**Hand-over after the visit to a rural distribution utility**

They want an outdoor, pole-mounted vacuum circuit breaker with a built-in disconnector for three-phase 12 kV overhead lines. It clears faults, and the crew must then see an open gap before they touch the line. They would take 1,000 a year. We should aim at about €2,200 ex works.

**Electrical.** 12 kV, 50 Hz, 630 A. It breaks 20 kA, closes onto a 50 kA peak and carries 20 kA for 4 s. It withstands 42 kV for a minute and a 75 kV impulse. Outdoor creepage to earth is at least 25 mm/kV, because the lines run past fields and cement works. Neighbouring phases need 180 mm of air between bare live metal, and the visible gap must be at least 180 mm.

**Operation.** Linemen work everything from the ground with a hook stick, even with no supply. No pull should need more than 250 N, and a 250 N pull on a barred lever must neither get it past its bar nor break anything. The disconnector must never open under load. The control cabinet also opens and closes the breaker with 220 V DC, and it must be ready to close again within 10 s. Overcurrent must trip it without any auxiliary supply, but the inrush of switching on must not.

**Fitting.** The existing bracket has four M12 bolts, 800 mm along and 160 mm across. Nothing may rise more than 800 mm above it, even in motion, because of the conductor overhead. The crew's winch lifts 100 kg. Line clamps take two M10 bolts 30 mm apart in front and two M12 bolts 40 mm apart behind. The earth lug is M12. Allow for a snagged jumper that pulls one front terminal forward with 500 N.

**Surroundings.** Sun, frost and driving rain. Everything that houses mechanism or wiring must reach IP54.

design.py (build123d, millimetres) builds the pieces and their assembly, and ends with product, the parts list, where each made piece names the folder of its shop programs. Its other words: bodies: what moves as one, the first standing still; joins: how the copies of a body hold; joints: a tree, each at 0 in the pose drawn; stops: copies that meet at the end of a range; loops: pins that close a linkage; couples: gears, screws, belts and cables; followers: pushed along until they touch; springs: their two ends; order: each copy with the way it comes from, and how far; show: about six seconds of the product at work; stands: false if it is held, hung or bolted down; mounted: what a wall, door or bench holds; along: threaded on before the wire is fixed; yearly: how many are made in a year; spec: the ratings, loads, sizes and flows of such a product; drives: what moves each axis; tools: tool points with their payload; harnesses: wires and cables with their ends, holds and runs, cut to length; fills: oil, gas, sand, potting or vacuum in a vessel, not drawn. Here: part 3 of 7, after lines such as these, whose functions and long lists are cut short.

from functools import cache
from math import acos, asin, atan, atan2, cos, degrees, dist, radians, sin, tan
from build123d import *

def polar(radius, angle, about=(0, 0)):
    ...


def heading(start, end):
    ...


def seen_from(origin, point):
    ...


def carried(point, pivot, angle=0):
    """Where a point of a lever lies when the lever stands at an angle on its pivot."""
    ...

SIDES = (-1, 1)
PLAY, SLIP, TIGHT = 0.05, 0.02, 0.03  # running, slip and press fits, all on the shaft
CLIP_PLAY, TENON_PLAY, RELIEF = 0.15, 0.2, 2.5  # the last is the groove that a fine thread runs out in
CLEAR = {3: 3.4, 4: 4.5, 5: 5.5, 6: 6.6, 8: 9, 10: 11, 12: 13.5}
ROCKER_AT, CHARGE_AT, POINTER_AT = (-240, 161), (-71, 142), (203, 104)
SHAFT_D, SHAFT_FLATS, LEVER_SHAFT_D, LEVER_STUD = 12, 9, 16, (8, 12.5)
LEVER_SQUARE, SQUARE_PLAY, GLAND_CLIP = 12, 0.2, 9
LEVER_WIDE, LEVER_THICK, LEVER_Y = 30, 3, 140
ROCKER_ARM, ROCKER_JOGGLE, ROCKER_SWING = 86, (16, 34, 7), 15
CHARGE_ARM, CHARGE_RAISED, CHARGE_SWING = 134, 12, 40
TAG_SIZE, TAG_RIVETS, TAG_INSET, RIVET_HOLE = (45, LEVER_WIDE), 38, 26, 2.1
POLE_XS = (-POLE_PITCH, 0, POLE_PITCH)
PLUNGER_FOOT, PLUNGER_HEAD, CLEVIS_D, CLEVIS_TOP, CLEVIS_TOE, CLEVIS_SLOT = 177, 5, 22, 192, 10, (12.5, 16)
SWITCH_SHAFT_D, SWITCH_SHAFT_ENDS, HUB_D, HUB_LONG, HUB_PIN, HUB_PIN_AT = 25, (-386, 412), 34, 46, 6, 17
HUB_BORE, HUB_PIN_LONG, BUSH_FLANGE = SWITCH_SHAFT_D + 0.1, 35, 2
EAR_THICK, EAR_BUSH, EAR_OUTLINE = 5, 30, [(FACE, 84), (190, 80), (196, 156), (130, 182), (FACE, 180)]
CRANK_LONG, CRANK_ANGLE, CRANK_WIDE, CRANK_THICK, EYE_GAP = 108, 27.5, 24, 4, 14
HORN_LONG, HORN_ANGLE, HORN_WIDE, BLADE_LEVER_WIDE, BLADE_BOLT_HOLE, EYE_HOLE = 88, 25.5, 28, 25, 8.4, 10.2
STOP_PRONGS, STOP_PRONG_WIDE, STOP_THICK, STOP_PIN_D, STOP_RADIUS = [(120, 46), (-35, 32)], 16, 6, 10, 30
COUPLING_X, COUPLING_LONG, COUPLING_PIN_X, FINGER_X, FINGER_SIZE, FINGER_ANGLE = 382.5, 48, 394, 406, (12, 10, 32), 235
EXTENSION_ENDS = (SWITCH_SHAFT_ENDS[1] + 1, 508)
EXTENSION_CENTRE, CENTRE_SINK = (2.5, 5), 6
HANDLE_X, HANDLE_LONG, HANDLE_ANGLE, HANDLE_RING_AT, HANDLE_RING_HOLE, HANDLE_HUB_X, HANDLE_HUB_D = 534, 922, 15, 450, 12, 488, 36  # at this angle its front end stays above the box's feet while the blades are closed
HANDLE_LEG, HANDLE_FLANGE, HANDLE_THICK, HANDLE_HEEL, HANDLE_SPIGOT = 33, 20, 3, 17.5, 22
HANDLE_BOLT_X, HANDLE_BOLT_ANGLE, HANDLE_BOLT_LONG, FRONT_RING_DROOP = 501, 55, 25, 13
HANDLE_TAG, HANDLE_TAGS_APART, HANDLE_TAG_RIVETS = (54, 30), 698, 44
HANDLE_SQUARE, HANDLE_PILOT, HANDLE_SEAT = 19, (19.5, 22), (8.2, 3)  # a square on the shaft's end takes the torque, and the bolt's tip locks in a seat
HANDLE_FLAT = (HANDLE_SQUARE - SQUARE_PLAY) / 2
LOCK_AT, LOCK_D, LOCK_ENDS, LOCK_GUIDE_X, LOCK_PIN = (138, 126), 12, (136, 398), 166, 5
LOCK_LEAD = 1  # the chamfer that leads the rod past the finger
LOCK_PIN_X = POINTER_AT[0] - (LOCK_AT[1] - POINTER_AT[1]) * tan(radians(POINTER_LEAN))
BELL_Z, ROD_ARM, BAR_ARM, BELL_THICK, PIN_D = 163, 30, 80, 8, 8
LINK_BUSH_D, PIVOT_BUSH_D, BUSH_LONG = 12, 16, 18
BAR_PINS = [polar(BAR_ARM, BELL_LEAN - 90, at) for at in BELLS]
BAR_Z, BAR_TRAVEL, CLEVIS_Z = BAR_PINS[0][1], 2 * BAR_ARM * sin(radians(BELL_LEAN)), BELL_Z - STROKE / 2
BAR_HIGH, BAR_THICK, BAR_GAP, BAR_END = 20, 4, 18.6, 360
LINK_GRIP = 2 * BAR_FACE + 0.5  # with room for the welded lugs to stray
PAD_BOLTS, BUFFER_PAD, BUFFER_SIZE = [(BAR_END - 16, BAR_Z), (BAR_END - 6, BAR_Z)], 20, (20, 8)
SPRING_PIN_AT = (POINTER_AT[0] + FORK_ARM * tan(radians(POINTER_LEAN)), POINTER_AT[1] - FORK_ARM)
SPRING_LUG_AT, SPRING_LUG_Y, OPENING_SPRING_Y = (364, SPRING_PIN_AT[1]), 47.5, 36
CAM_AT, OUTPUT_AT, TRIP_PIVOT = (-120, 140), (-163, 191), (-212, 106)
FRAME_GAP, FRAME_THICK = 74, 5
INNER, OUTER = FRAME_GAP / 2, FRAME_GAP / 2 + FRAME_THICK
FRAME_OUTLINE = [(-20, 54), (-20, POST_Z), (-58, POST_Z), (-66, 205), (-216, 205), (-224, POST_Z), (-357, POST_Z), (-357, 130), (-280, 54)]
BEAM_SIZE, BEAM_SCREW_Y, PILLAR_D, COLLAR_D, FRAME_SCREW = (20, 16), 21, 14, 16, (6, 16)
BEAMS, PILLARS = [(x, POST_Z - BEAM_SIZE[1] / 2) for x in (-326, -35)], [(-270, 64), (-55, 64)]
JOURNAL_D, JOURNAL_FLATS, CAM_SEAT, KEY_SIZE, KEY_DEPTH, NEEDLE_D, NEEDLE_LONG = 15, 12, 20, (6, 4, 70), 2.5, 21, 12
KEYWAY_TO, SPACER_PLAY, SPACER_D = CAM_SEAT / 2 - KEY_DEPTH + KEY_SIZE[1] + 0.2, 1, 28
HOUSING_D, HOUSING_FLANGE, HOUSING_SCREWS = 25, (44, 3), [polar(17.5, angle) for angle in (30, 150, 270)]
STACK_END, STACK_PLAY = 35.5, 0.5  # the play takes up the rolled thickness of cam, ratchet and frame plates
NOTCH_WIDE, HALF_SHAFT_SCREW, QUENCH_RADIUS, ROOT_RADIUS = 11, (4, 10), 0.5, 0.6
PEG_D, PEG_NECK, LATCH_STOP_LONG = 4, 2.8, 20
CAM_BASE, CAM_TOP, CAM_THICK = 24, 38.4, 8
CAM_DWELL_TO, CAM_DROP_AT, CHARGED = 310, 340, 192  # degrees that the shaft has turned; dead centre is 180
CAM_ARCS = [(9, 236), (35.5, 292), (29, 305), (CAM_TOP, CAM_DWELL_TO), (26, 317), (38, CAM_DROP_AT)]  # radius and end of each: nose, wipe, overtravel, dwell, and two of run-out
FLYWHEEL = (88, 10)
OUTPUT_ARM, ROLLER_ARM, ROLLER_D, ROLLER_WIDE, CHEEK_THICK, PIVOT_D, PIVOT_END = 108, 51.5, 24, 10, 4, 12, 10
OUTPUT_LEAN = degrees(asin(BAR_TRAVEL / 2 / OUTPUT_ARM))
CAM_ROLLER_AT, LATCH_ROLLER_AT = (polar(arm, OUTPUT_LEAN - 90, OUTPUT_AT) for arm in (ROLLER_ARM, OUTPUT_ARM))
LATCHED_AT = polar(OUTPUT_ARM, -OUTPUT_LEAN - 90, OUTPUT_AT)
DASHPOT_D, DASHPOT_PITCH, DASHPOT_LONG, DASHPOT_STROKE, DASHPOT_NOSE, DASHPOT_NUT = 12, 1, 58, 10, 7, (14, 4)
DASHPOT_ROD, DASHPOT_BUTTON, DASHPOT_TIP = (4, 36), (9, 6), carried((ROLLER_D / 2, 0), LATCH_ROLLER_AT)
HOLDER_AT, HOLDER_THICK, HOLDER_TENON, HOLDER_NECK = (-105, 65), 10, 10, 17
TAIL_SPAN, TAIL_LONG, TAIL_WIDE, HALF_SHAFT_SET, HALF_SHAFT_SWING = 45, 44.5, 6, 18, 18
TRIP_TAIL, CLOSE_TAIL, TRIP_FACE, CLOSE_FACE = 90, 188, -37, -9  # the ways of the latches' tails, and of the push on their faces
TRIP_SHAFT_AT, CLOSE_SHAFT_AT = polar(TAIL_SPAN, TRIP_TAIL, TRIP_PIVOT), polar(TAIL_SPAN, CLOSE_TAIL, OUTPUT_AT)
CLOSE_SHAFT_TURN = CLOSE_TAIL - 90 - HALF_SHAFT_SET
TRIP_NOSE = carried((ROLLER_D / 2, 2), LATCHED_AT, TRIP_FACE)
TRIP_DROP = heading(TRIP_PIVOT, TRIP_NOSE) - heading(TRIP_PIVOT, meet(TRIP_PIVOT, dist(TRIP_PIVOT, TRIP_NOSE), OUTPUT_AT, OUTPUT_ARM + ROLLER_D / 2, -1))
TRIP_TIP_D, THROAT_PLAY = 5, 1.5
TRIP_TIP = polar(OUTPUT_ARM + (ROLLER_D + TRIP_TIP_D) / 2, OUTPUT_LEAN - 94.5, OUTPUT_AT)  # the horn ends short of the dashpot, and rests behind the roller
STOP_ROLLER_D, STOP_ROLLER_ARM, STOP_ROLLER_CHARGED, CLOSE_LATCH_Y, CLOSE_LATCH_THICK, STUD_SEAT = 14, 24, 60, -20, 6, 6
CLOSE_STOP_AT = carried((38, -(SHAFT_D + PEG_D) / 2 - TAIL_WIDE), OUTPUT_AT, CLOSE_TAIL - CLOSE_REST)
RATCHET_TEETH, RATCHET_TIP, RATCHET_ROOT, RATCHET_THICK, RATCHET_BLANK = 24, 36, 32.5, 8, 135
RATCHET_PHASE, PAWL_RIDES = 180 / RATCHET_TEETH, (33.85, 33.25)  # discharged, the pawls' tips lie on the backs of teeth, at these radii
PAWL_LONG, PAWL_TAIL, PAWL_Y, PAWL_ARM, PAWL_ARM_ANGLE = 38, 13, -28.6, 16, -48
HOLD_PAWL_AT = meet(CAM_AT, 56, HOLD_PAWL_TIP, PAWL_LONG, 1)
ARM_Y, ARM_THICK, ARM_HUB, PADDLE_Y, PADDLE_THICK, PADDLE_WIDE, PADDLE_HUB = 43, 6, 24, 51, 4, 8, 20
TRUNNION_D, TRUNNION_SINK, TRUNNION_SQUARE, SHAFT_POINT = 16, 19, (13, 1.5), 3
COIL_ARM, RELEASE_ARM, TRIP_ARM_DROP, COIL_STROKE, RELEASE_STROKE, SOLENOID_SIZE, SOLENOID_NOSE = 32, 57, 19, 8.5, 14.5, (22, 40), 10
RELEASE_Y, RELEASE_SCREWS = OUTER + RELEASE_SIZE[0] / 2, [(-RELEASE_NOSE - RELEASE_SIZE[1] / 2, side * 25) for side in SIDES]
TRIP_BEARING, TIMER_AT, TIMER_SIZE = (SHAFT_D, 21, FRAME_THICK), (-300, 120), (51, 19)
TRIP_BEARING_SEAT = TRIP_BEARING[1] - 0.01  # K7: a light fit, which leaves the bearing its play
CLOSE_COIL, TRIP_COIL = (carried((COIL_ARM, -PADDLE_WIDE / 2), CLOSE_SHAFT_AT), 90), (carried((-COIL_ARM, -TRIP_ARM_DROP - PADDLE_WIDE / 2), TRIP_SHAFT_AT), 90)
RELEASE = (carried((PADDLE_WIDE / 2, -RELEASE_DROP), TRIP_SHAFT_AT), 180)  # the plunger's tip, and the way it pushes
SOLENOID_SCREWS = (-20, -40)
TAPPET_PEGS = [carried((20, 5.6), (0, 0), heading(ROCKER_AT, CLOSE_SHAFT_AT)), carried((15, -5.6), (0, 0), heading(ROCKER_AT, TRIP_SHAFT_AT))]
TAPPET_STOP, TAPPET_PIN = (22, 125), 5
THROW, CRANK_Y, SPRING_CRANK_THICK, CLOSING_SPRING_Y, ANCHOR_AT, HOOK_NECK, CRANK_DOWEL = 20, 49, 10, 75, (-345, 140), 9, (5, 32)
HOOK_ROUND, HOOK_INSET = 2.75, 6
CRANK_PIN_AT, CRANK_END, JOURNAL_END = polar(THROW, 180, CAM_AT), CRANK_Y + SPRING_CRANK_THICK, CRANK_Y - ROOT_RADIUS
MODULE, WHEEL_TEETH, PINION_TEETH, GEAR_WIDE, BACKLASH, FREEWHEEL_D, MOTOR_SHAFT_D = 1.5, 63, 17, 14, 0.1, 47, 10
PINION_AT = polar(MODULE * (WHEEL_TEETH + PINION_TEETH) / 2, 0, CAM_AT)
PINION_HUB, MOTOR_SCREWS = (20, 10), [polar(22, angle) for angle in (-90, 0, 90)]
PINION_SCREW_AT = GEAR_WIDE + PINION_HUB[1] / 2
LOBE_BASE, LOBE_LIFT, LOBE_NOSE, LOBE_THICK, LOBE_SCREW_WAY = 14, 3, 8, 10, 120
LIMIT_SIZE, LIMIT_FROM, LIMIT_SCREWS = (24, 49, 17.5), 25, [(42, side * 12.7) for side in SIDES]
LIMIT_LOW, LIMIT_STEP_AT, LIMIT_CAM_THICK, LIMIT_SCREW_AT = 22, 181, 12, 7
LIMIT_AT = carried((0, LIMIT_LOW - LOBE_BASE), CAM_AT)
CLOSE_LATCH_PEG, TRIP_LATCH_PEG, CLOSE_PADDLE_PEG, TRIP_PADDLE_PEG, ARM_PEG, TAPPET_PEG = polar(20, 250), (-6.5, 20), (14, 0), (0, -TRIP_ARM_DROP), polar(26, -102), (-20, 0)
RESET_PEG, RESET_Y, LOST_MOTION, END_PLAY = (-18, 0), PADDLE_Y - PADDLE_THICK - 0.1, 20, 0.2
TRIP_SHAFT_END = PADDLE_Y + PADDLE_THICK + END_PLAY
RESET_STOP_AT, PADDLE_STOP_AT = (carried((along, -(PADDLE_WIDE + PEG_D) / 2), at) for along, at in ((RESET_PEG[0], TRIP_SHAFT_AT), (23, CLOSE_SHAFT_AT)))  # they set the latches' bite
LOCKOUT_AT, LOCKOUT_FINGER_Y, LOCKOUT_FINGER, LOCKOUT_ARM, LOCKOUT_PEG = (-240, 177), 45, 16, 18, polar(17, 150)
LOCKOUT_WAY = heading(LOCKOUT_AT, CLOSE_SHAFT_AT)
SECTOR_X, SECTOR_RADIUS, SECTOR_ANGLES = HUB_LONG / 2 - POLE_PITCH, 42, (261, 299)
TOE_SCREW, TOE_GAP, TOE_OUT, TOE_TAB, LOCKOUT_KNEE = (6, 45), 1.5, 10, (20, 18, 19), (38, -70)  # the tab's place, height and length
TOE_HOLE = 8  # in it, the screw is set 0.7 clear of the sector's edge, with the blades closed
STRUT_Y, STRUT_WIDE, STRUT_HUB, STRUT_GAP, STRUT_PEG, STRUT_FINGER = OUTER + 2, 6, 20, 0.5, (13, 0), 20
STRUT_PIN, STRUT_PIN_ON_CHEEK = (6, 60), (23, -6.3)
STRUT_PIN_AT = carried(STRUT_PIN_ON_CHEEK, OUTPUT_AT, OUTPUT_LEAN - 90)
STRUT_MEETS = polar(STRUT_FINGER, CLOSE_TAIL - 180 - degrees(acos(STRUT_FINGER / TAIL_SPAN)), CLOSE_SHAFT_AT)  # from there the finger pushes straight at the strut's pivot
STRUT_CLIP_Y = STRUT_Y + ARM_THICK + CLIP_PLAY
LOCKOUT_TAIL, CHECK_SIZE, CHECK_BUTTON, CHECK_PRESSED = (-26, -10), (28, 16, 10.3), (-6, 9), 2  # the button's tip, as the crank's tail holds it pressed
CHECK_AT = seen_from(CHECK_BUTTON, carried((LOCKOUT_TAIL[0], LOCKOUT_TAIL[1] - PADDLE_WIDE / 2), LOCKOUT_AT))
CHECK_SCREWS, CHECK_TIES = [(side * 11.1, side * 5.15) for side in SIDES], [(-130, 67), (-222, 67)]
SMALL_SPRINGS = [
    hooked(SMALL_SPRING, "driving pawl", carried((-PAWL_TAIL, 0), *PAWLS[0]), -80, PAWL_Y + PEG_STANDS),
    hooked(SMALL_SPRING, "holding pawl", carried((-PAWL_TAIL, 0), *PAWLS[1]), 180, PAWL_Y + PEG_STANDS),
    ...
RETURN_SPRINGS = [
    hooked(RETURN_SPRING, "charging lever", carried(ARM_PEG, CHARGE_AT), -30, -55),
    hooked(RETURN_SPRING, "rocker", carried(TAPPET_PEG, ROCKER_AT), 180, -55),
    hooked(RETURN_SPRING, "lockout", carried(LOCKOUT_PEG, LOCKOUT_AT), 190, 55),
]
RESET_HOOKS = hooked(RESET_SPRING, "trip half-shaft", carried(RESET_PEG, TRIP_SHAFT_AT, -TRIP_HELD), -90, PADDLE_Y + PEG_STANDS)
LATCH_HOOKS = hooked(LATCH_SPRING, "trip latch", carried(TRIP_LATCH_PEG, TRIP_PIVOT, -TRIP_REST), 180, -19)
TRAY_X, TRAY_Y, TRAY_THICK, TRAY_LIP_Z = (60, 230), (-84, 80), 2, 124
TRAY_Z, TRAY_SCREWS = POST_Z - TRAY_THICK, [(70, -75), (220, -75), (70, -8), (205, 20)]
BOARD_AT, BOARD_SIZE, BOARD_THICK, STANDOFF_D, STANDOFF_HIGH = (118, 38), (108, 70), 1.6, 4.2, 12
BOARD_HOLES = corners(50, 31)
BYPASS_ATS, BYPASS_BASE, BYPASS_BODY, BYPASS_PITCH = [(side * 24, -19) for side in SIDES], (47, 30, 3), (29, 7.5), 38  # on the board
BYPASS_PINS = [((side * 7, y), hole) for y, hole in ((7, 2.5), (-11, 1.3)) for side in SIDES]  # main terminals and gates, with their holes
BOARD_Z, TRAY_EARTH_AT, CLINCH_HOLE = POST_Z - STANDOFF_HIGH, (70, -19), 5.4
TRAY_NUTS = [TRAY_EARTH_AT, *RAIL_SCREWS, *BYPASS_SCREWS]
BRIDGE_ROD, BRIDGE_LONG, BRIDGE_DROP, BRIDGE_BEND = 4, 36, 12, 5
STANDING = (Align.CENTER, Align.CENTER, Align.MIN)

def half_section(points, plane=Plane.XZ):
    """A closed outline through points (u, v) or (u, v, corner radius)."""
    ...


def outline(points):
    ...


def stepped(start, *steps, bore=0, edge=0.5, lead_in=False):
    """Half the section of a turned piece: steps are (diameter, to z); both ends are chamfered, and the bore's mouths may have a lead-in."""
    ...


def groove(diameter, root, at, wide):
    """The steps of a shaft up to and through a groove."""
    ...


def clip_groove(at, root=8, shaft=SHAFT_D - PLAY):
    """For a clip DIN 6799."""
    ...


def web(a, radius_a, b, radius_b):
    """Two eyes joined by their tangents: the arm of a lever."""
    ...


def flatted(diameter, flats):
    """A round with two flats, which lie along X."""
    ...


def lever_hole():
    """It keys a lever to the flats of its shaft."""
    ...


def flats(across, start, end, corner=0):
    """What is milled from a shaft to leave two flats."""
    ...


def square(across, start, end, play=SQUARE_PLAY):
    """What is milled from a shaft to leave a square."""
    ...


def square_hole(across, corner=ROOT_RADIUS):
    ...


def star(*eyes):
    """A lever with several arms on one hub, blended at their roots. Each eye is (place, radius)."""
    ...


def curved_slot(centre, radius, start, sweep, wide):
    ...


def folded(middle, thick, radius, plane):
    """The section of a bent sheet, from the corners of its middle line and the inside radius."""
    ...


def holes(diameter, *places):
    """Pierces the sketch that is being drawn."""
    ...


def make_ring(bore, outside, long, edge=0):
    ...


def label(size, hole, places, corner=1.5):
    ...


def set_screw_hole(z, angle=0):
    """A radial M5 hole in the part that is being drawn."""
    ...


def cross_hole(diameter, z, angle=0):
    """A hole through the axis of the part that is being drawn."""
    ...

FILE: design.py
def make_shaft_extension():
    """It is welded into the interlock sleeve, which couples it to the disconnector's shaft."""
    start, end = EXTENSION_ENDS
    with BuildPart() as shaft:
        revolve(stepped(start, (SWITCH_SHAFT_D, end), edge=0), Axis.Z)
        add(square(HANDLE_SQUARE, HANDLE_HUB_X, end), mode=Mode.SUBTRACT)
        with Locations(radial(HANDLE_BOLT_X, -90, HANDLE_FLAT)):
            Hole(HANDLE_SEAT[0] / 2, HANDLE_SEAT[1])
        with Locations((0, 0, end)):
            CounterSinkHole(EXTENSION_CENTRE[0] / 2, CENTRE_SINK / 2, EXTENSION_CENTRE[1], 90)
    return shaft.part


def make_hub():
    with BuildPart() as hub:
        revolve(stepped(-HUB_LONG / 2, (HUB_D, HUB_LONG / 2), bore=HUB_BORE, lead_in=True), Axis.Z)
        cross_hole(HUB_PIN, HUB_PIN_AT)
    return hub.part


def make_crank():
    with BuildPart() as crank:
        with BuildSketch():
            add(web((0, 0), CRANK_WIDE / 2, (CRANK_LONG, 0), CRANK_WIDE / 2))
            holes(HUB_D, (0, 0))
            holes(EYE_HOLE, (CRANK_LONG, 0))
        extrude(amount=CRANK_THICK)
    return crank.part


def make_stop_arm():
    with BuildPart() as arm:
        with BuildSketch():
            Circle(HUB_D / 2 + 3)
            for angle, reach in STOP_PRONGS:
                add(web((0, 0), STOP_PRONG_WIDE / 2, polar(reach, angle), STOP_PRONG_WIDE / 2))
            holes(SWITCH_SHAFT_D + 0.4, (0, 0))
        extrude(amount=STOP_THICK)
    return arm.part


def make_ear_bush():
    """Both flanges face right, where the left stop arm and the interlock sleeve keep them in."""
    with BuildPart() as bush:
        revolve(stepped(-EAR_THICK, (EAR_BUSH + 2 * TIGHT, 0), (HUB_D + 1, BUSH_FLANGE), bore=SWITCH_SHAFT_D + 0.2), Axis.Z)
    return bush.part


def make_interlock_sleeve():
    with BuildPart() as sleeve:
        revolve(stepped(COUPLING_X, (HUB_D, COUPLING_X + COUPLING_LONG), bore=HUB_BORE, edge=1), Axis.Z)
        cross_hole(HUB_PIN, COUPLING_PIN_X)
    return sleeve.part


def make_interlock_finger():
    with BuildPart() as finger:
        Box(*FINGER_SIZE, align=STANDING)
    return finger.part


def make_interlock_rod():
    with BuildPart() as rod:
        revolve(stepped(LOCK_ENDS[0], (LOCK_D, LOCK_ENDS[1]), edge=LOCK_LEAD), Axis.Z)
        cross_hole(LOCK_PIN, LOCK_PIN_X)
    return rod.part


def make_lockout_sector():
    """It turns with the disconnector's shaft, and stands before the lockout lever's screw except at the two ends."""
    with BuildPart() as sector:
        with BuildSketch():
            add(outline([(0, 0), *[polar(2 * SECTOR_RADIUS, angle) for angle in SECTOR_ANGLES]]))
            Circle(SECTOR_RADIUS, mode=Mode.INTERSECT)
            Circle(HUB_D / 2)
            holes(SWITCH_SHAFT_D + 0.4, (0, 0))
        extrude(amount=STOP_THICK)
    return sector.part


def make_lockout_lever():
    """It hangs behind the box, and swings the screw in its tab to the left as the closing half-shaft turns. It is clamped while pushed away from the sector;
    the screw is then set to a feeler with the lever hanging free, when its weight takes up the shaft's play."""
    (x, high, long), (knee, low), half = TOE_TAB, LOCKOUT_KNEE, LEVER_THICK / 2
    with BuildPart() as lever:
        with BuildSketch():
            add(web((0, 0), 13, (knee, low + high), high / 2))
            add(web((knee, low + high), high / 2, LOCKOUT_KNEE, high / 2))
            add(square_hole(LEVER_SQUARE), mode=Mode.SUBTRACT)
        extrude(amount=LEVER_THICK)
        extrude(folded([(knee, half), (x + half, half), (x + half, -long)], LEVER_THICK, LEVER_THICK, Plane.XZ.offset(-low)), high / 2, both=True)
        with Locations(right((low, -TOE_OUT), x)):
            Hole(TOE_HOLE / 2)
    return lever.part


def make_handle_hub():
    """A socket on the shaft's end; its spigot is welded into the handle's leg."""
    with BuildPart() as hub:
        revolve(stepped(HANDLE_HUB_X, (HANDLE_HUB_D, HANDLE_X - HANDLE_FLANGE), (HANDLE_SPIGOT - 0.2, HANDLE_X), edge=1), Axis.Z)
        with Locations((0, 0, HANDLE_HUB_X)):
            Hole(HANDLE_PILOT[0] / 2, HANDLE_PILOT[1])
        extrude(Pos(0, 0, HANDLE_HUB_X) * square_hole(HANDLE_SQUARE), EXTENSION_ENDS[1] + 0.5 - HANDLE_HUB_X, mode=Mode.SUBTRACT)
        for angle in (0, -90):  # two tapped holes, for two ways of mounting the handle
            with Locations(radial(HANDLE_BOLT_X, angle, 0)):
                Cylinder(8 / 2, HUB_D, align=STANDING, mode=Mode.SUBTRACT)
    return hub.part


def make_handle():
    """A folded angle along X. Z = 0 is the outer face of its upright leg, which carries the rings."""
    toe, heel, leg = HANDLE_HEEL - HANDLE_LEG, HANDLE_HEEL - HANDLE_THICK / 2, -HANDLE_THICK / 2
    with BuildPart() as handle:
        extrude(folded([(toe, leg), (heel, leg), (heel, -HANDLE_FLANGE)], HANDLE_THICK, HANDLE_THICK, Plane.YZ), HANDLE_LONG / 2, both=True)
        fillet(handle.edges().filter_by(Axis.Z).group_by(Axis.Y)[0], 10)
        Hole(HANDLE_SPIGOT / 2)
        with GridLocations(2 * HANDLE_RING_AT, 0, 2, 1):
            Hole(HANDLE_RING_HOLE / 2)
        with GridLocations(HANDLE_TAGS_APART, 0, 2, 1), GridLocations(HANDLE_TAG_RIVETS, 0, 2, 1):
            Hole(RIVET_HOLE / 2)
    return handle.part


def make_handle_tag():
    return label(HANDLE_TAG, RIVET_HOLE, [(side * HANDLE_TAG_RIVETS / 2, 0) for side in SIDES], 12)


# ======== Linkage


def make_bell_crank():
    with BuildPart() as crank:
        with BuildSketch() as shape:
            add(web((0, 0), 14, (-ROD_ARM, 0), 11))
            add(web((0, 0), 14, (0, -BAR_ARM), 11))
            fillet(shape.vertices().sort_by_distance((-13, -13, 0))[0], 5)
            holes(LINK_BUSH_D, (0, 0), (0, -BAR_ARM))
            with Locations((-ROD_ARM - 0.25, 0)):
                SlotOverall(PIN_D + 1.5, PIN_D + 0.1, mode=Mode.SUBTRACT)
        extrude(amount=BELL_THICK)
    return crank.part


def make_link_bush():
    return make_ring(PIN_D, LINK_BUSH_D + TIGHT, BUSH_LONG, 0.4)


def make_pivot_bush():
    return make_ring(PIVOT_D, PIVOT_BUSH_D + TIGHT, BUSH_LONG, 0.4)


def headed_pin(grip, seat=0):
    """The head lies under Z = 0 and the clip's groove begins at the grip; a seat is pressed in."""
    shank = PIN_D - PLAY
    with BuildPart() as pin:
        revolve(stepped(-2, (11, 0), *([(PIN_D + TIGHT, seat)] if seat else []), (shank, grip), (6, grip + 0.8), (shank, grip + 2.8)), Axis.Z)
    return pin.part


def make_link_pin():
    return headed_pin(LINK_GRIP + 0.1)


def make_clevis_pin():
    return headed_pin(CLEVIS_D + 0.1)


def make_drive_bar():
    with BuildPart() as bar:
        with BuildSketch():
            add(web(BAR_PINS[0], BAR_HIGH / 2, BAR_PINS[2], BAR_HIGH / 2))
            with Locations((BAR_END, BAR_Z)):
                Rectangle(BAR_END - BAR_PINS[2][0], BAR_HIGH, align=(Align.MAX, Align.CENTER))
            with Locations(SPRING_PIN_AT):
                Circle(BAR_HIGH / 2)
            holes(PIN_D, *BAR_PINS, SPRING_PIN_AT)
            holes(CLEAR[5], *PAD_BOLTS)
            with Locations((LATCH_ROLLER_AT[0], BAR_Z)):
                SlotOverall(PIN_D + 1.5, PIN_D + 0.1, rotation=90, mode=Mode.SUBTRACT)
        extrude(amount=BAR_THICK)
    return bar.part


def make_buffer_pad():
    with BuildPart() as pad:
        Box(BUFFER_PAD, BAR_HIGH, BAR_GAP, align=(Align.MAX, Align.CENTER, Align.CENTER))
        with Locations(*[(x - BAR_END, 0) for x, _ in PAD_BOLTS]):
            Hole(CLEAR[5] / 2)
    return pad.part


def make_spring_pin():
    shank = PIN_D - PLAY
    with BuildPart() as pin:
        revolve(stepped(-OPENING_SPRING_Y - 4, *groove(shank, 5, -OPENING_SPRING_Y, 3), (shank, -BAR_GAP / 2), (12, BAR_GAP / 2), *groove(shank, 5, OPENING_SPRING_Y, 3),
                        (shank, OPENING_SPRING_Y + 4)), Axis.Z)
    return pin.part


# ======== Spring mechanism


def solenoid_screws(*solenoids):
    return [carried((along, 0), tip, way) for tip, way in solenoids for along in SOLENOID_SCREWS]


def frame_tappings():
    """The M4 holes that both plates have."""
    return [carried(at, CAM_AT) for at in HOUSING_SCREWS] + [carried(at, *RELEASE) for at in RELEASE_SCREWS]


def frame_outline():
    with BuildSketch() as plate:
        add(outline([(*corner, 5) for corner in FRAME_OUTLINE]))
        holes(HOUSING_D, CAM_AT)
        holes(4, *frame_tappings())
        holes(TRIP_BEARING_SEAT, TRIP_SHAFT_AT)
        holes(SHAFT_D, CLOSE_SHAFT_AT)
        holes(PIVOT_END, OUTPUT_AT, TRIP_PIVOT)
        holes(CLEAR[6], *BEAMS, *PILLARS)
        holes(PIVOT_D, ANCHOR_AT)
        with Locations(HOLDER_AT):
            Rectangle(HOLDER_THICK + TENON_PLAY, HOLDER_TENON + TENON_PLAY, mode=Mode.SUBTRACT)
    return plate.sketch

def front_plate_blank():
    with BuildPart() as plate:
        with BuildSketch():
            add(frame_outline())
            holes(PIN_D, HOLD_PAWL_AT)
            holes(CLEAR[4], *solenoid_screws(CLOSE_COIL, TRIP_COIL))
            holes(PEG_D, CLOSE_STOP_AT, PADDLE_STOP_AT, *[anchor for _, _, anchor, y in (*SMALL_SPRINGS, *RETURN_SPRINGS, LATCH_HOOKS) if y < 0])
            holes(4, TIMER_AT, *[carried(at, LIMIT_AT, 90) for at in LIMIT_SCREWS])
            # The ends of these slots stop the charging lever and the rocker
            add(curved_slot(CHARGE_AT, PAWL_ARM, PAWL_ARM_ANGLE - CHARGE_SWING + 1, CHARGE_SWING - 2, PIN_D + 0.6), mode=Mode.SUBTRACT)
            add(curved_slot(ROCKER_AT, TAPPET_STOP[0], TAPPET_STOP[1] - ROCKER_SWING + 0.7, 2 * ROCKER_SWING - 1.4, PIN_D + 0.6), mode=Mode.SUBTRACT)
        extrude(amount=FRAME_THICK)
    return plate.part


def make_front_plate():
    with BuildPart() as plate:
        add(front_plate_blank())
        with Locations(down(*ROCKER_AT, 0), down(*CHARGE_AT, 0)):
            CounterSinkHole(TRUNNION_D / 2, TRUNNION_SINK / 2, counter_sink_angle=90)
    return plate.part


def rear_plate_blank():
    with BuildPart() as plate:
        with BuildSketch():
            add(frame_outline())
            holes(16, PINION_AT)
            holes(16, BAR_PINS[0], LATCH_ROLLER_AT, (POLE_XS[0], CLEVIS_Z))  # the linkage's pins are drawn through these
            holes(CLEAR[5], *[carried(at, PINION_AT) for at in MOTOR_SCREWS])
            holes(PEG_D, RESET_STOP_AT, *[anchor for _, _, anchor, y in (*SMALL_SPRINGS, *RETURN_SPRINGS, RESET_HOOKS) if y > 0])
            holes(3, *[carried(at, CHECK_AT) for at in CHECK_SCREWS])
            holes(CLEAR[5], *[carried((0, side * 5.5), at) for at in CHECK_TIES for side in SIDES])
            add(curved_slot(OUTPUT_AT, dist(OUTPUT_AT, STRUT_PIN_AT), heading(OUTPUT_AT, STRUT_PIN_AT), -2 * OUTPUT_LEAN, STRUT_PIN[0] + 3), mode=Mode.SUBTRACT)
        extrude(amount=FRAME_THICK)
    return plate.part


def make_rear_plate():
    with BuildPart() as plate:
        add(rear_plate_blank())
        with Locations((*LOCKOUT_AT, FRAME_THICK)):
            CounterSinkHole(TRUNNION_D / 2, TRUNNION_SINK / 2, counter_sink_angle=90)
    return plate.part


def make_trunnion():
    """The pivot of a lever that a shaft from outside works. It goes through the frame's plate from within, and the lever is pressed on its square, so that both
    are captive on the bench. The shaft plugs into its bore. Z runs outward from the middle of the box."""
    journal, head, end, bore = (TRUNNION_D - PLAY) / 2, TRUNNION_SINK / 2 - 0.4, ARM_Y + ARM_THICK, SHAFT_FLATS / 2
    with BuildPart() as trunnion:
        revolve(half_section([(0, INNER), (head, INNER), (head, INNER + 0.3), (journal, INNER + 0.3 + head - journal), (journal, end - 0.5), (journal - 0.5, end),
                              (bore + 1, end), (bore - 1, end - 2), (0, end - 2)]), Axis.Z)
        add(square(TRUNNION_SQUARE[0], ARM_Y, end, -TIGHT), mode=Mode.SUBTRACT)
        extrude(square_hole(SHAFT_FLATS), end, mode=Mode.SUBTRACT)
    return trunnion.part


def make_beam():
    with BuildPart() as beam:
        Box(*BEAM_SIZE, FRAME_GAP)
        with Locations((0, 0, -INNER), (0, 0, INNER)):
            Hole(FRAME_SCREW[0] / 2, FRAME_SCREW[1])
        with Locations(*[front((0, side * BEAM_SCREW_Y), 0) for side in SIDES]):
            Hole(CLEAR[8] / 2)
    return beam.part


def make_pillar():
    with BuildPart() as pillar:
        revolve(stepped(-INNER, (PILLAR_D, INNER)), Axis.Z)
        with Locations((0, 0, -INNER), (0, 0, INNER)):
            Hole(FRAME_SCREW[0] / 2, FRAME_SCREW[1])
    return pillar.part


def make_dashpot_holder():
    """It is tenoned into both plates, and its neck stands up between the drive bars."""
    high, tenon, neck = DASHPOT_TIP[1] - HOLDER_AT[1], HOLDER_TENON / 2, HOLDER_NECK / 2
    half = [(INNER, -HOLDER_TENON), (INNER, -tenon), (OUTER, -tenon), (OUTER, tenon), (neck, tenon, 2), (neck, high + neck, 6)]
    with BuildPart() as holder:
        with BuildSketch():
            add(outline(half + [(-y, *rest) for y, *rest in half[::-1]]))
            holes(DASHPOT_D, (0, high))
        extrude(amount=HOLDER_THICK)
    return holder.part


def hook_seat():
    """The round neck of a pin that the closing spring hangs on. The loop's wire beds in it."""
    with BuildPart() as seat:
        with Locations((0, 0, CLOSING_SPRING_Y)):
            Torus(HOOK_NECK / 2 + HOOK_ROUND, HOOK_ROUND)
    return seat.part


def make_spring_anchor():
    """Z runs to the rear."""
    shank = PIVOT_D - PLAY
    with BuildPart() as anchor:
        revolve(stepped(-OUTER, (shank, -INNER), (COLLAR_D, INNER), (shank, CLOSING_SPRING_Y + HOOK_INSET)), Axis.Z)
        add(hook_seat(), mode=Mode.SUBTRACT)
    return anchor.part


def pivot(*rear_end):
    """Z runs to the rear."""
    with BuildPart() as shaft:
        revolve(stepped(-OUTER, (PIVOT_END - PLAY, -INNER), (PIVOT_D - PLAY, BUSH_LONG / 2 + 0.1), (COLLAR_D, INNER), *rear_end), Axis.Z)
    return shaft.part


def make_latch_pivot():
    return pivot((PIVOT_END - PLAY, OUTER))


def make_output_pivot():
    """Behind the rear plate it carries the interlock's strut."""
    return pivot(*clip_groove(STRUT_CLIP_Y + CLIPS[8][1] / 2, shaft=PIVOT_END - PLAY), (PIVOT_END - PLAY, STRUT_Y + ARM_THICK + 4))


def make_short_spacer():
    return make_ring(PIVOT_D + 0.1, COLLAR_D, 10.8, 0.3)


def make_long_spacer():
    return make_ring(PIVOT_D + 0.1, COLLAR_D, INNER - BUSH_LONG / 2 - 0.2, 0.3)


def make_bearing_housing():
    """Z = 0 on the plate's outer face."""
    start = STACK_END + 0.2 - OUTER
    with BuildPart() as housing:
        revolve(stepped(start, (HOUSING_D - PLAY, 0), HOUSING_FLANGE, (HOUSING_D, start + NEEDLE_LONG + 0.3), bore=NEEDLE_D - TIGHT), Axis.Z)
        with Locations(*HOUSING_SCREWS):
            Hole(CLEAR[4] / 2)
    return housing.part


def key_outline():
    with BuildSketch(Plane.YZ.offset(CAM_SEAT / 2 - KEY_DEPTH)) as key:
        SlotOverall(KEY_SIZE[2], KEY_SIZE[0], rotation=90)
    return key.sketch


def make_cam_shaft():
    """Z runs to the front."""
    journal, tip = JOURNAL_D - SLIP, SHAFT_D - PLAY
    with BuildPart() as shaft:
        revolve(stepped(-CRANK_END, (journal, -STACK_END), (CAM_SEAT - SLIP, STACK_END), (journal, JOURNAL_END), (tip, CRANK_Y + LOBE_THICK)), Axis.Z)
        fillet([shaft.edges().sort_by_distance((0, diameter / 2, z))[0] for diameter, z in ((journal, -STACK_END), (journal, STACK_END), (tip, JOURNAL_END))], ROOT_RADIUS)
        add(flats(JOURNAL_FLATS - SLIP, -CRANK_END - 1, -JOURNAL_END, QUENCH_RADIUS), mode=Mode.SUBTRACT)
        cross_hole(CRANK_DOWEL[0], SPRING_CRANK_THICK / 2 - CRANK_END, 90)
        add(flats(SHAFT_FLATS - PLAY, CRANK_Y - QUENCH_RADIUS, CRANK_Y + LOBE_THICK + 1, QUENCH_RADIUS), mode=Mode.SUBTRACT)
        with BuildSketch():
            with Locations((CAM_SEAT / 2, 0)):
                RectangleRounded(2 * KEY_DEPTH, KEY_SIZE[0], QUENCH_RADIUS)
        extrude(amount=STACK_END + ROOT_RADIUS, both=True, mode=Mode.SUBTRACT)
    return shaft.part


def keyed_bore(play=0):
    with BuildSketch() as bore:
        Circle(CAM_SEAT / 2)
        RectangleRounded(KEYWAY_TO, KEY_SIZE[0] + play, ROOT_RADIUS, align=(Align.MIN, Align.CENTER))
    return bore.sketch


def cam_arcs():
    """Centre, radius and end of each arc of the track. Each is tangent to the next, and the dwell is centred on the shaft."""
    centres = [(0, 0)]
    for (radius, end), (following, _) in zip(CAM_ARCS, CAM_ARCS[1:]):
        centres.append(polar(radius - following, 180 + end, centres[-1]))
    shaft = centres[CAM_ARCS.index((CAM_TOP, CAM_DWELL_TO))]
    return [(seen_from(shaft, centre), *arc) for centre, arc in zip(centres, CAM_ARCS)]


def make_cam():
    """A steep flank takes up the contact gap, and shallow arcs compress the contact springs. The crest holds the lever past closed while latch and
    half-shaft reset, and the run-out sets it down on the latch before the cam drops away."""
    nose_centre, nose, _ = cam_arcs()[0]
    flank = heading((0, 0), nose_centre) - degrees(acos((CAM_BASE - nose) / dist((0, 0), nose_centre)))
    ends = [polar(radius, 180 + end, centre) for centre, radius, end in cam_arcs()]
    tip = ends[-1]
    root = polar(CAM_BASE, 180 - degrees(asin(tip[1] / CAM_BASE)))
    with BuildPart() as cam:
        with BuildSketch() as shape:
            with BuildLine():
                base = ThreePointArc(root, (0, -CAM_BASE), polar(CAM_BASE, flank))
                track = Line(base @ 1, polar(nose, flank, nose_centre))
                for end in ends:
                    track = TangentArc(track @ 1, end, tangent=track % 1)
                Line(tip, root)
            make_face()
            fillet(shape.vertices().sort_by_distance((*tip, 0))[0], 1.5)
            fillet(shape.vertices().sort_by_distance((*root, 0))[0], 5.5)
            add(keyed_bore(), mode=Mode.SUBTRACT)
        extrude(amount=CAM_THICK)
    return cam.part


def make_ratchet():
    """The thirteenth stroke drives the crank 10 degrees past dead centre, and the spring draws it on to the latch. The next gap is left uncut: there the pawl idles."""
    pitch, points = 360 // RATCHET_TEETH, []
    for face in range(0, 360, pitch):
        points += [polar(RATCHET_TIP, face - 1.5), polar(RATCHET_TIP, face)] + ([] if face == RATCHET_BLANK else [(*polar(RATCHET_ROOT - ROOT_RADIUS, face), ROOT_RADIUS)])
    with BuildPart() as ratchet:
        with BuildSketch():
            add(outline(points), rotation=RATCHET_PHASE)
            add(keyed_bore(), mode=Mode.SUBTRACT)
            holes(STUD_SEAT, polar(STOP_ROLLER_ARM, STOP_ROLLER_CHARGED + CHARGED))
        extrude(amount=RATCHET_THICK)
    return ratchet.part


def make_front_cam_spacer():
    long = STACK_END - CAM_THICK / 2 - RATCHET_THICK
    with BuildPart() as spacer:
        revolve(stepped(0, (SPACER_D, long), edge=0.3), Axis.Z)
        extrude(keyed_bore(SPACER_PLAY), long, mode=Mode.SUBTRACT)
    return spacer.part


def make_rear_cam_spacer():
    """Its flange is a flywheel: it carries the cam through the wipe, and slows it so that the trip latch has time to reset."""
    long, boss = STACK_END - CAM_THICK / 2 - GEAR_WIDE, STACK_PLAY + 1
    with BuildPart() as spacer:
        revolve(stepped(STACK_PLAY, (SPACER_D, boss), (FLYWHEEL[0], boss + FLYWHEEL[1]), (SPACER_D, long), edge=0.3), Axis.Z)
        extrude(keyed_bore(), long, mode=Mode.SUBTRACT)
    return spacer.part


def make_stop_roller():
    return make_ring(PIN_D, STOP_ROLLER_D, 7, 0.3)


def make_roller_stud():
    """Z = 0 on the ratchet's face."""
    with BuildPart() as stud:
        revolve(stepped(0.5 - RATCHET_THICK, (STUD_SEAT + TIGHT, 0), (PIN_D - PLAY, 7.3), (11, 9.3)), Axis.Z)
    return stud.part


def make_pawl():
    """Its tip lies on X; the ratchet is on the -Y side."""
    with BuildPart() as pawl:
        with BuildSketch():
            add(web((0, 0), 8, (-PAWL_TAIL, 0), 5))
            add(outline([(0, -4), (PAWL_LONG - 13, 5, 6), (PAWL_LONG, 0, 0.3), (PAWL_LONG - 6, 10, 3), (PAWL_LONG - 18, 13, 10), (0, 7)]))
            holes(PIN_D, (0, 0))
            holes(PEG_D, (-PAWL_TAIL, 0))
        extrude(amount=RATCHET_THICK)
    return pawl.part


def make_driving_pawl_pin():
    return headed_pin(ARM_Y + ARM_THICK + PAWL_Y + 0.1, ARM_THICK)


def make_holding_pawl_pin():
    return headed_pin(OUTER + PAWL_Y + 0.1, FRAME_THICK)


def make_charging_arm():
    pin = polar(PAWL_ARM, PAWL_ARM_ANGLE)
    with BuildPart() as arm:
        with BuildSketch():
            add(star((pin, 9), (ARM_PEG, 6)))
            add(square_hole(*TRUNNION_SQUARE), rotation=CHARGE_RAISED, mode=Mode.SUBTRACT)
            holes(PIN_D, pin)
            holes(PEG_D, ARM_PEG)
        extrude(amount=ARM_THICK)
    return arm.part


def make_output_cheek():
    with BuildPart() as cheek:
        with BuildSketch():
            add(web((0, 0), 13, (ROLLER_ARM, 0), 17))
            add(web((ROLLER_ARM, 0), 17, (OUTPUT_ARM, 0), 10))
            holes(PIVOT_BUSH_D, (0, 0))
            holes(PIN_D - TIGHT, (ROLLER_ARM, 0))
            holes(PIN_D, (OUTPUT_ARM, 0))
            holes(STRUT_PIN[0] - TIGHT, STRUT_PIN_ON_CHEEK)
        extrude(amount=CHEEK_THICK)
    return cheek.part


def latch_tail(way, side):
    """Hub and tail of a latch. The tail's corner bears on the half-shaft, which lies along way, from its left (1) or right (-1)."""
    edge = SHAFT_D / 2
    with BuildSketch() as tail:
        add(outline([carried((along, side * across), (0, 0), way) for along, across in ((0, -6), (TAIL_LONG - 9, edge), (TAIL_SPAN, edge), (TAIL_SPAN, edge + TAIL_WIDE), (0, edge + TAIL_WIDE))]))
        Circle(TAIL_LONG, mode=Mode.INTERSECT)
        Circle(12.5)
    return tail.sketch


def make_trip_latch():
    """Drawn as it holds the breaker closed. Once it is freed, the roller pushes it down and runs out along its horn."""
    roller, output, nose = (seen_from(TRIP_PIVOT, at) for at in (LATCHED_AT, OUTPUT_AT, TRIP_NOSE))
    track_centre, track = carried(output, (0, 0), TRIP_DROP), OUTPUT_ARM + ROLLER_D / 2
    horn_end = TRIP_DROP + heading(OUTPUT_AT, TRIP_TIP)
    tip = [polar(TRIP_TIP_D / 2, horn_end + angle, polar(track + TRIP_TIP_D / 2, horn_end, track_centre)) for angle in (180, 90, 0)]
    throat = [carried((along, -ROLLER_D / 2 - THROAT_PLAY), roller, TRIP_FACE) for along in (ROLLER_D / 2, -20)]
    heel = [carried(at, roller, TRIP_FACE) for at in ((17, -23), (-14, -28))]
    with BuildPart() as latch:
        with BuildSketch() as shape:
            with BuildLine():
                ThreePointArc(nose, polar(track, horn_end - 5, track_centre), tip[0])
                ThreePointArc(*tip)
                Polyline(tip[2], *heel, (-10, -4), (10, 2), throat[1], throat[0], nose)
            make_face()
            for corner in throat + heel:
                fillet(shape.vertices().sort_by_distance((*corner, 0))[0], 11)
            add(latch_tail(TRIP_TAIL, 1))
            holes(PIVOT_BUSH_D, (0, 0))
            holes(PEG_D, TRIP_LATCH_PEG)
        extrude(amount=CAM_THICK)
    return latch.part


def make_closing_latch():
    """A hook over the ratchet's roller, which it stops just past dead centre."""
    shaft = seen_from(OUTPUT_AT, CAM_AT)
    roller, face = polar(STOP_ROLLER_ARM, STOP_ROLLER_CHARGED, shaft), STOP_ROLLER_D / 2 + 0.05
    hook = [(-34, 7, 12), (face, 12, 4), (face, -2), (face + 7, -2, 2), (face + 8, 21, 10), (-30, 20, 12)]
    with BuildPart() as latch:
        with BuildSketch():
            add(outline([(0, -9), *[(*carried(corner[:2], roller, CLOSE_FACE), *corner[2:]) for corner in hook], (4, 8)]))
            add(latch_tail(CLOSE_TAIL, -1))
            add(web((0, 0), 8, CLOSE_LATCH_PEG, 5))
            holes(PIVOT_D, (0, 0))
            holes(PEG_D, CLOSE_LATCH_PEG)
        extrude(amount=CLOSE_LATCH_THICK)
    return latch.part


def half_shaft(notch_at, start, end, seats, play, squared=False):
    """Z runs to the front. The notch, cut to the axis from -Y, lets the latch's tail through. Each seat has two flats or a square from its shoulder to a tapped end."""
    body, clip = SHAFT_D - play, OUTER + CLIP_PLAY + CLIPS[8][1] / 2
    with BuildPart() as shaft:
        revolve(stepped(start, *clip_groove(-clip, shaft=body), *clip_groove(clip, shaft=body), (body, end)), Axis.Z)
        with BuildSketch(Plane.YZ):
            with Locations((-SHAFT_D / 2, notch_at)):
                RectangleRounded(SHAFT_D, NOTCH_WIDE, QUENCH_RADIUS)
        extrude(amount=SHAFT_D, both=True, mode=Mode.SUBTRACT)
        for shoulder, tip in seats:
            span = sorted((shoulder, tip))
            add(square(SHAFT_FLATS, *span, PLAY) if squared else flats(SHAFT_FLATS - PLAY, *span), mode=Mode.SUBTRACT)
            with Locations((0, 0, tip)):
                Hole(HALF_SHAFT_SCREW[0] / 2, HALF_SHAFT_SCREW[1])
    return shaft.part


def make_trip_half_shaft():
    """It runs in ball bearings. Its ends stand proud of the paddles, which stay free."""
    return half_shaft(0, -TRIP_SHAFT_END, TRIP_SHAFT_END, [(PADDLE_Y, TRIP_SHAFT_END), (-RESET_Y, -TRIP_SHAFT_END)], SLIP)


def make_closing_half_shaft():
    """Its squares bear a hook stick's pull against the lockout or the strut: 29 N m."""
    end, rear = (y + ARM_THICK - END_PLAY for y in (PADDLE_Y, LOCKOUT_FINGER_Y))
    return half_shaft(CLOSE_LATCH_THICK / 2 - CLOSE_LATCH_Y, -rear, end, [(PADDLE_Y, end), (-LOCKOUT_FINGER_Y, -rear)], PLAY, squared=True)


def paddle(flats_way, arms, peg=None, one_way=False):
    """A plate on a half-shaft's end: arms are (from, to, width). A one-way paddle has a long arm for a release; it turns the shaft clockwise, but lets it run ahead."""
    with BuildPart() as plate:
        with BuildSketch():
            Circle(PADDLE_HUB / 2)
            for start, end, wide in arms:
                add(web(start, wide / 2, end, wide / 2))
            if one_way:
                add(web((0, 0), PADDLE_WIDE / 2, (PADDLE_WIDE / 2 - 2.5, -RELEASE_ARM - 3), 2.5))
            for lead in (1, LOST_MOTION) if one_way else (0,):
                add(lever_hole(), rotation=flats_way - lead, mode=Mode.SUBTRACT)
            if peg:
                holes(PEG_D, peg)
        extrude(amount=PADDLE_THICK)
    return plate.part


def closing_arm(arms, peg=None):
    """A thick plate, broached to fit a square of the closing half-shaft: arms are (from, to, width)."""
    with BuildPart() as plate:
        with BuildSketch():
            Circle(PADDLE_HUB / 2)
            for start, end, wide in arms:
                add(web(start, wide / 2, end, wide / 2))
            add(square_hole(SHAFT_FLATS), rotation=CLOSE_SHAFT_TURN, mode=Mode.SUBTRACT)
            if peg:
                holes(PEG_D, peg)
        extrude(amount=ARM_THICK)
    return plate.part


def make_closing_paddle():
    """Its finger is braced for a hard pull on the rocker while closing is barred."""
    way = heading(CLOSE_SHAFT_AT, ROCKER_AT)
    finger = [(root, polar(22.5, way), 6) for root in ((0, 0), polar(6.5, way + 90))]
    return closing_arm([*finger, ((0, 0), (COIL_ARM + 4, 0), PADDLE_WIDE)], CLOSE_PADDLE_PEG)


def make_lockout_finger():
    """On the closing half-shaft's rear end. One arm presses the lockout crank down, and the other meets the interlock's strut."""
    root, tip = (carried(at, (0, 0), LOCKOUT_WAY) for at in ((0, PADDLE_WIDE / 2 + 1), (-LOCKOUT_FINGER, PADDLE_WIDE / 2)))
    return closing_arm([(root, tip, PADDLE_WIDE), ((0, 0), seen_from(CLOSE_SHAFT_AT, STRUT_MEETS), PADDLE_WIDE)])


def make_interlock_strut():
    """Drawn with the breaker open. Its spring makes it follow the output lever's pin, until its end stands before the finger.
    If the half-shaft is still turned, it waits on the finger's side and drops in afterwards."""
    half, pin = STRUT_WIDE / 2, seen_from(OUTPUT_AT, STRUT_PIN_AT)
    long, reach = dist(OUTPUT_AT, STRUT_MEETS) - PADDLE_WIDE / 2 - STRUT_GAP, dist((0, 0), pin)
    tail = polar(reach + 1, heading((0, 0), pin) + degrees(asin((half + STRUT_PIN[0] / 2) / reach)))
    with BuildPart() as strut:
        with BuildSketch():
            Rectangle(long + 1, STRUT_WIDE, rotation=heading(OUTPUT_AT, STRUT_MEETS) + 2 * OUTPUT_LEAN, align=(Align.MIN, Align.CENTER))
            Circle(long, mode=Mode.INTERSECT)
            Circle(STRUT_HUB / 2)
            add(web((0, 0), half, tail, half))
            add(web((0, 0), 7, STRUT_PEG, 5))
            holes(PIVOT_END, (0, 0))
            holes(PEG_D, STRUT_PEG)
        extrude(amount=ARM_THICK)
    return strut.part


def make_lockout_crank():
    """At rest its tail holds the latch switch pressed."""
    half = PADDLE_WIDE / 2
    with BuildPart() as crank:
        with BuildSketch():
            add(web((0, 0), ARM_HUB / 2, LOCKOUT_PEG, 5))
            add(web((0, 0), 8, LOCKOUT_TAIL, half))
            add(web((0, -half), half, (LOCKOUT_ARM, -half), half), rotation=LOCKOUT_WAY)
            add(square_hole(*TRUNNION_SQUARE), mode=Mode.SUBTRACT)
            holes(PEG_D, LOCKOUT_PEG)
        extrude(amount=ARM_THICK)
    return crank.part


def make_release_paddle():
    return paddle(HALF_SHAFT_SET, [], TRIP_PADDLE_PEG, one_way=True)


def make_reset_arm():
    """Short and light, so that the half-shaft snaps back."""
    return paddle(HALF_SHAFT_SET, [((0, 0), RESET_PEG, PADDLE_WIDE)], RESET_PEG)


def make_trip_paddle():
    finger, coil_arm = polar(16.5, heading(TRIP_SHAFT_AT, ROCKER_AT)), ((0, -TRIP_ARM_DROP), (-COIL_ARM - 2, -TRIP_ARM_DROP), PADDLE_WIDE)
    return paddle(HALF_SHAFT_SET, [((0, 0), finger, 6), coil_arm], TRIP_PADDLE_PEG, one_way=True)


def make_tappet():
    """It lies against the front plate, where its stop runs in a slot; its two pins stand forward, one over the closing paddle's finger and one under the trip paddle's."""
    with BuildPart() as tappet:
        with BuildSketch():
            add(star(*[(at, TAPPET_PIN) for at in (*TAPPET_PEGS, TAPPET_PEG)], (polar(*TAPPET_STOP), 9)))
            add(square_hole(*TRUNNION_SQUARE), mode=Mode.SUBTRACT)
            holes(TAPPET_PIN - SLIP, *TAPPET_PEGS)
            holes(PIN_D, polar(*TAPPET_STOP))
            holes(PEG_D, TAPPET_PEG)
        extrude(amount=ARM_THICK)
    return tappet.part


def make_spring_crank():
    """Broached to fit the cam shaft's flats, and pinned through."""
    with BuildPart() as crank:
        with BuildSketch():
            add(web((0, 0), 17, (-THROW, 0), 11))
            add(flatted(JOURNAL_D, JOURNAL_FLATS), mode=Mode.SUBTRACT)
            holes(PIVOT_D, (-THROW, 0))
        extrude(amount=SPRING_CRANK_THICK)
        cross_hole(CRANK_DOWEL[0], SPRING_CRANK_THICK / 2, 90)
    return crank.part


def make_crank_pin():
    """Z runs to the rear."""
    shank = PIVOT_D + TIGHT
    with BuildPart() as pin:
        revolve(stepped(CRANK_Y, (shank, CLOSING_SPRING_Y + HOOK_INSET)), Axis.Z)
        add(hook_seat(), mode=Mode.SUBTRACT)
    return pin.part


def make_switch_cam():
    with BuildPart() as cam:
        with BuildSketch():
            add(web((0, 0), LOBE_BASE, (LOBE_BASE + LOBE_LIFT - LOBE_NOSE, 0), LOBE_NOSE))
            holes(SHAFT_D, (0, 0))
        extrude(amount=LOBE_THICK)
        set_screw_hole(LOBE_THICK / 2, LOBE_SCREW_WAY)
    return cam.part


def make_limit_cam():
    """It holds the limit switch pressed while the spring is charged up. Past dead centre the roller drops off its step, and the closing stroke lifts it again."""
    low, high, step = LIMIT_LOW, LIMIT_LOW + LOBE_LIFT, 90 + LIMIT_STEP_AT
    with BuildPart() as cam:
        with BuildSketch():
            with BuildLine():
                floor = CenterArc((0, 0), low, step, 30)
                crest = CenterArc((0, 0), high, step + 150, 210)
                ThreePointArc(floor @ 1, polar((low + high) / 2, step + 90), crest @ 0)
                Line(crest @ 1, floor @ 0)
            make_face()
            add(lever_hole(), mode=Mode.SUBTRACT)
        extrude(amount=LIMIT_CAM_THICK)
        set_screw_hole(LIMIT_SCREW_AT, 90)
    return cam.part


def gear_outline(teeth):
    """Involute teeth of 20 degrees, one of them on X."""
    pitch = MODULE * teeth / 2
    base, root, tip = pitch * cos(radians(20)), pitch - 1.25 * MODULE, pitch + MODULE

    def half_angle(radius):
        pressure = acos(min(base / radius, 1))
        return 90 / teeth + degrees(tan(radians(20)) - radians(20) - tan(pressure) + pressure - BACKLASH / 2 / pitch)

    radii = [max(base, root), pitch, tip]
    with BuildSketch() as gear:
        with BuildLine():
            for middle in (360 * k / teeth for k in range(teeth)):
                for side in SIDES:
                    ThreePointArc(*[polar(radius, middle + side * half_angle(radius)) for radius in radii])
                    if root < base:
                        Line(*[polar(radius, middle + side * half_angle(base)) for radius in (root, base)])
                Line(*[polar(tip, middle + side * half_angle(tip)) for side in SIDES])
                Line(polar(root, middle + half_angle(root)), polar(root, middle + 360 / teeth - half_angle(root)))
        make_face()
    return gear.sketch


def make_gear_wheel():
    with BuildPart() as wheel:
        extrude(gear_outline(WHEEL_TEETH), GEAR_WIDE, dir=(0, 0, 1))
        Hole((FREEWHEEL_D - TIGHT) / 2)
    return wheel.part


def make_pinion():
    with BuildPart() as pinion:
        extrude(gear_outline(PINION_TEETH), GEAR_WIDE, dir=(0, 0, 1))
        Cylinder(PINION_HUB[0] / 2, GEAR_WIDE + PINION_HUB[1], align=STANDING)
        Hole(MOTOR_SHAFT_D / 2)
        set_screw_hole(PINION_SCREW_AT, -90)
    return pinion.part


# ======== Gear tray


def make_gear_tray():
    z, y = TRAY_Z + TRAY_THICK / 2, TRAY_Y[1] - TRAY_THICK / 2
    with BuildPart() as tray:
        extrude(folded([(TRAY_Y[0], z), (y, z), (y, TRAY_LIP_Z)], TRAY_THICK, TRAY_THICK, Plane.YZ.offset(TRAY_X[0])), TRAY_X[1] - TRAY_X[0], dir=(1, 0, 0))
        for diameter, places in ((CLEAR[5], TRAY_SCREWS), (STANDOFF_D, [carried(at, BOARD_AT) for at in BOARD_HOLES]), (CLINCH_HOLE, TRAY_NUTS)):
            with Locations(*[(*at, z) for at in places]):
                Hole(diameter / 2, TRAY_THICK)
        with Locations(*[front(carried(at, POINTER_AT, 90), y) for at in LIMIT_SCREWS]):
            Hole(CLEAR[4] / 2, TRAY_THICK)
    return tray.part


def make_tie_bridge():
    """It hangs from the roof, along X."""
    half = BRIDGE_LONG / 2
    with BuildPart() as bridge:
        with BuildLine(Plane.XZ) as path:
            FilletPolyline((-half, 0), (-half, -BRIDGE_DROP), (half, -BRIDGE_DROP), (half, 0), radius=BRIDGE_BEND)
        with BuildSketch(Plane((-half, 0, 0))):
            Circle(BRIDGE_ROD / 2)
        sweep(path=path.line)
    return bridge.part


def make_delay_board():
    with BuildPart() as board:
        with BuildSketch():
            Rectangle(*BOARD_SIZE)
            holes(3.2, *BOARD_HOLES)
            for at, hole in BYPASS_PINS:
                holes(hole, *[carried(at, module) for module in BYPASS_ATS])
        extrude(amount=BOARD_THICK)
    return board.part


# ======== Bought parts

HEXAGONS = {3: (5.5, 2, 2.4), 4: (7, 2.8, 3.2), 5: (8, 3.5, 4.7), 6: (10, 4, 5.2), 8: (13, 5.3, 6.8), 10: (16, 6.4, 8.4), 12: (18, 7.5, 10.8)}  # across flats, head, nut
WASHERS = {4: (4.3, 9, 0.8), 5: (5.3, 10, 1), 6: (6.4, 12, 1.6), 8: (8.4, 16, 1.6), 10: (10.5, 20, 2), 12: (13, 24, 2.5)}
LOCK_NUTS = {3: 4, 4: 5, 5: 6.2, 8: 9.2, 10: 11.4}  # height
PAN_HEADS = {3: (5.6, 2.4), 4: (8, 3.1), 4.2: (8, 3.1), 5: (9.5, 3.7)}
CAP_HEADS = {4: (7, 3), 5: (8.5, 4), 6: (10, 5), 8: (13, 6)}
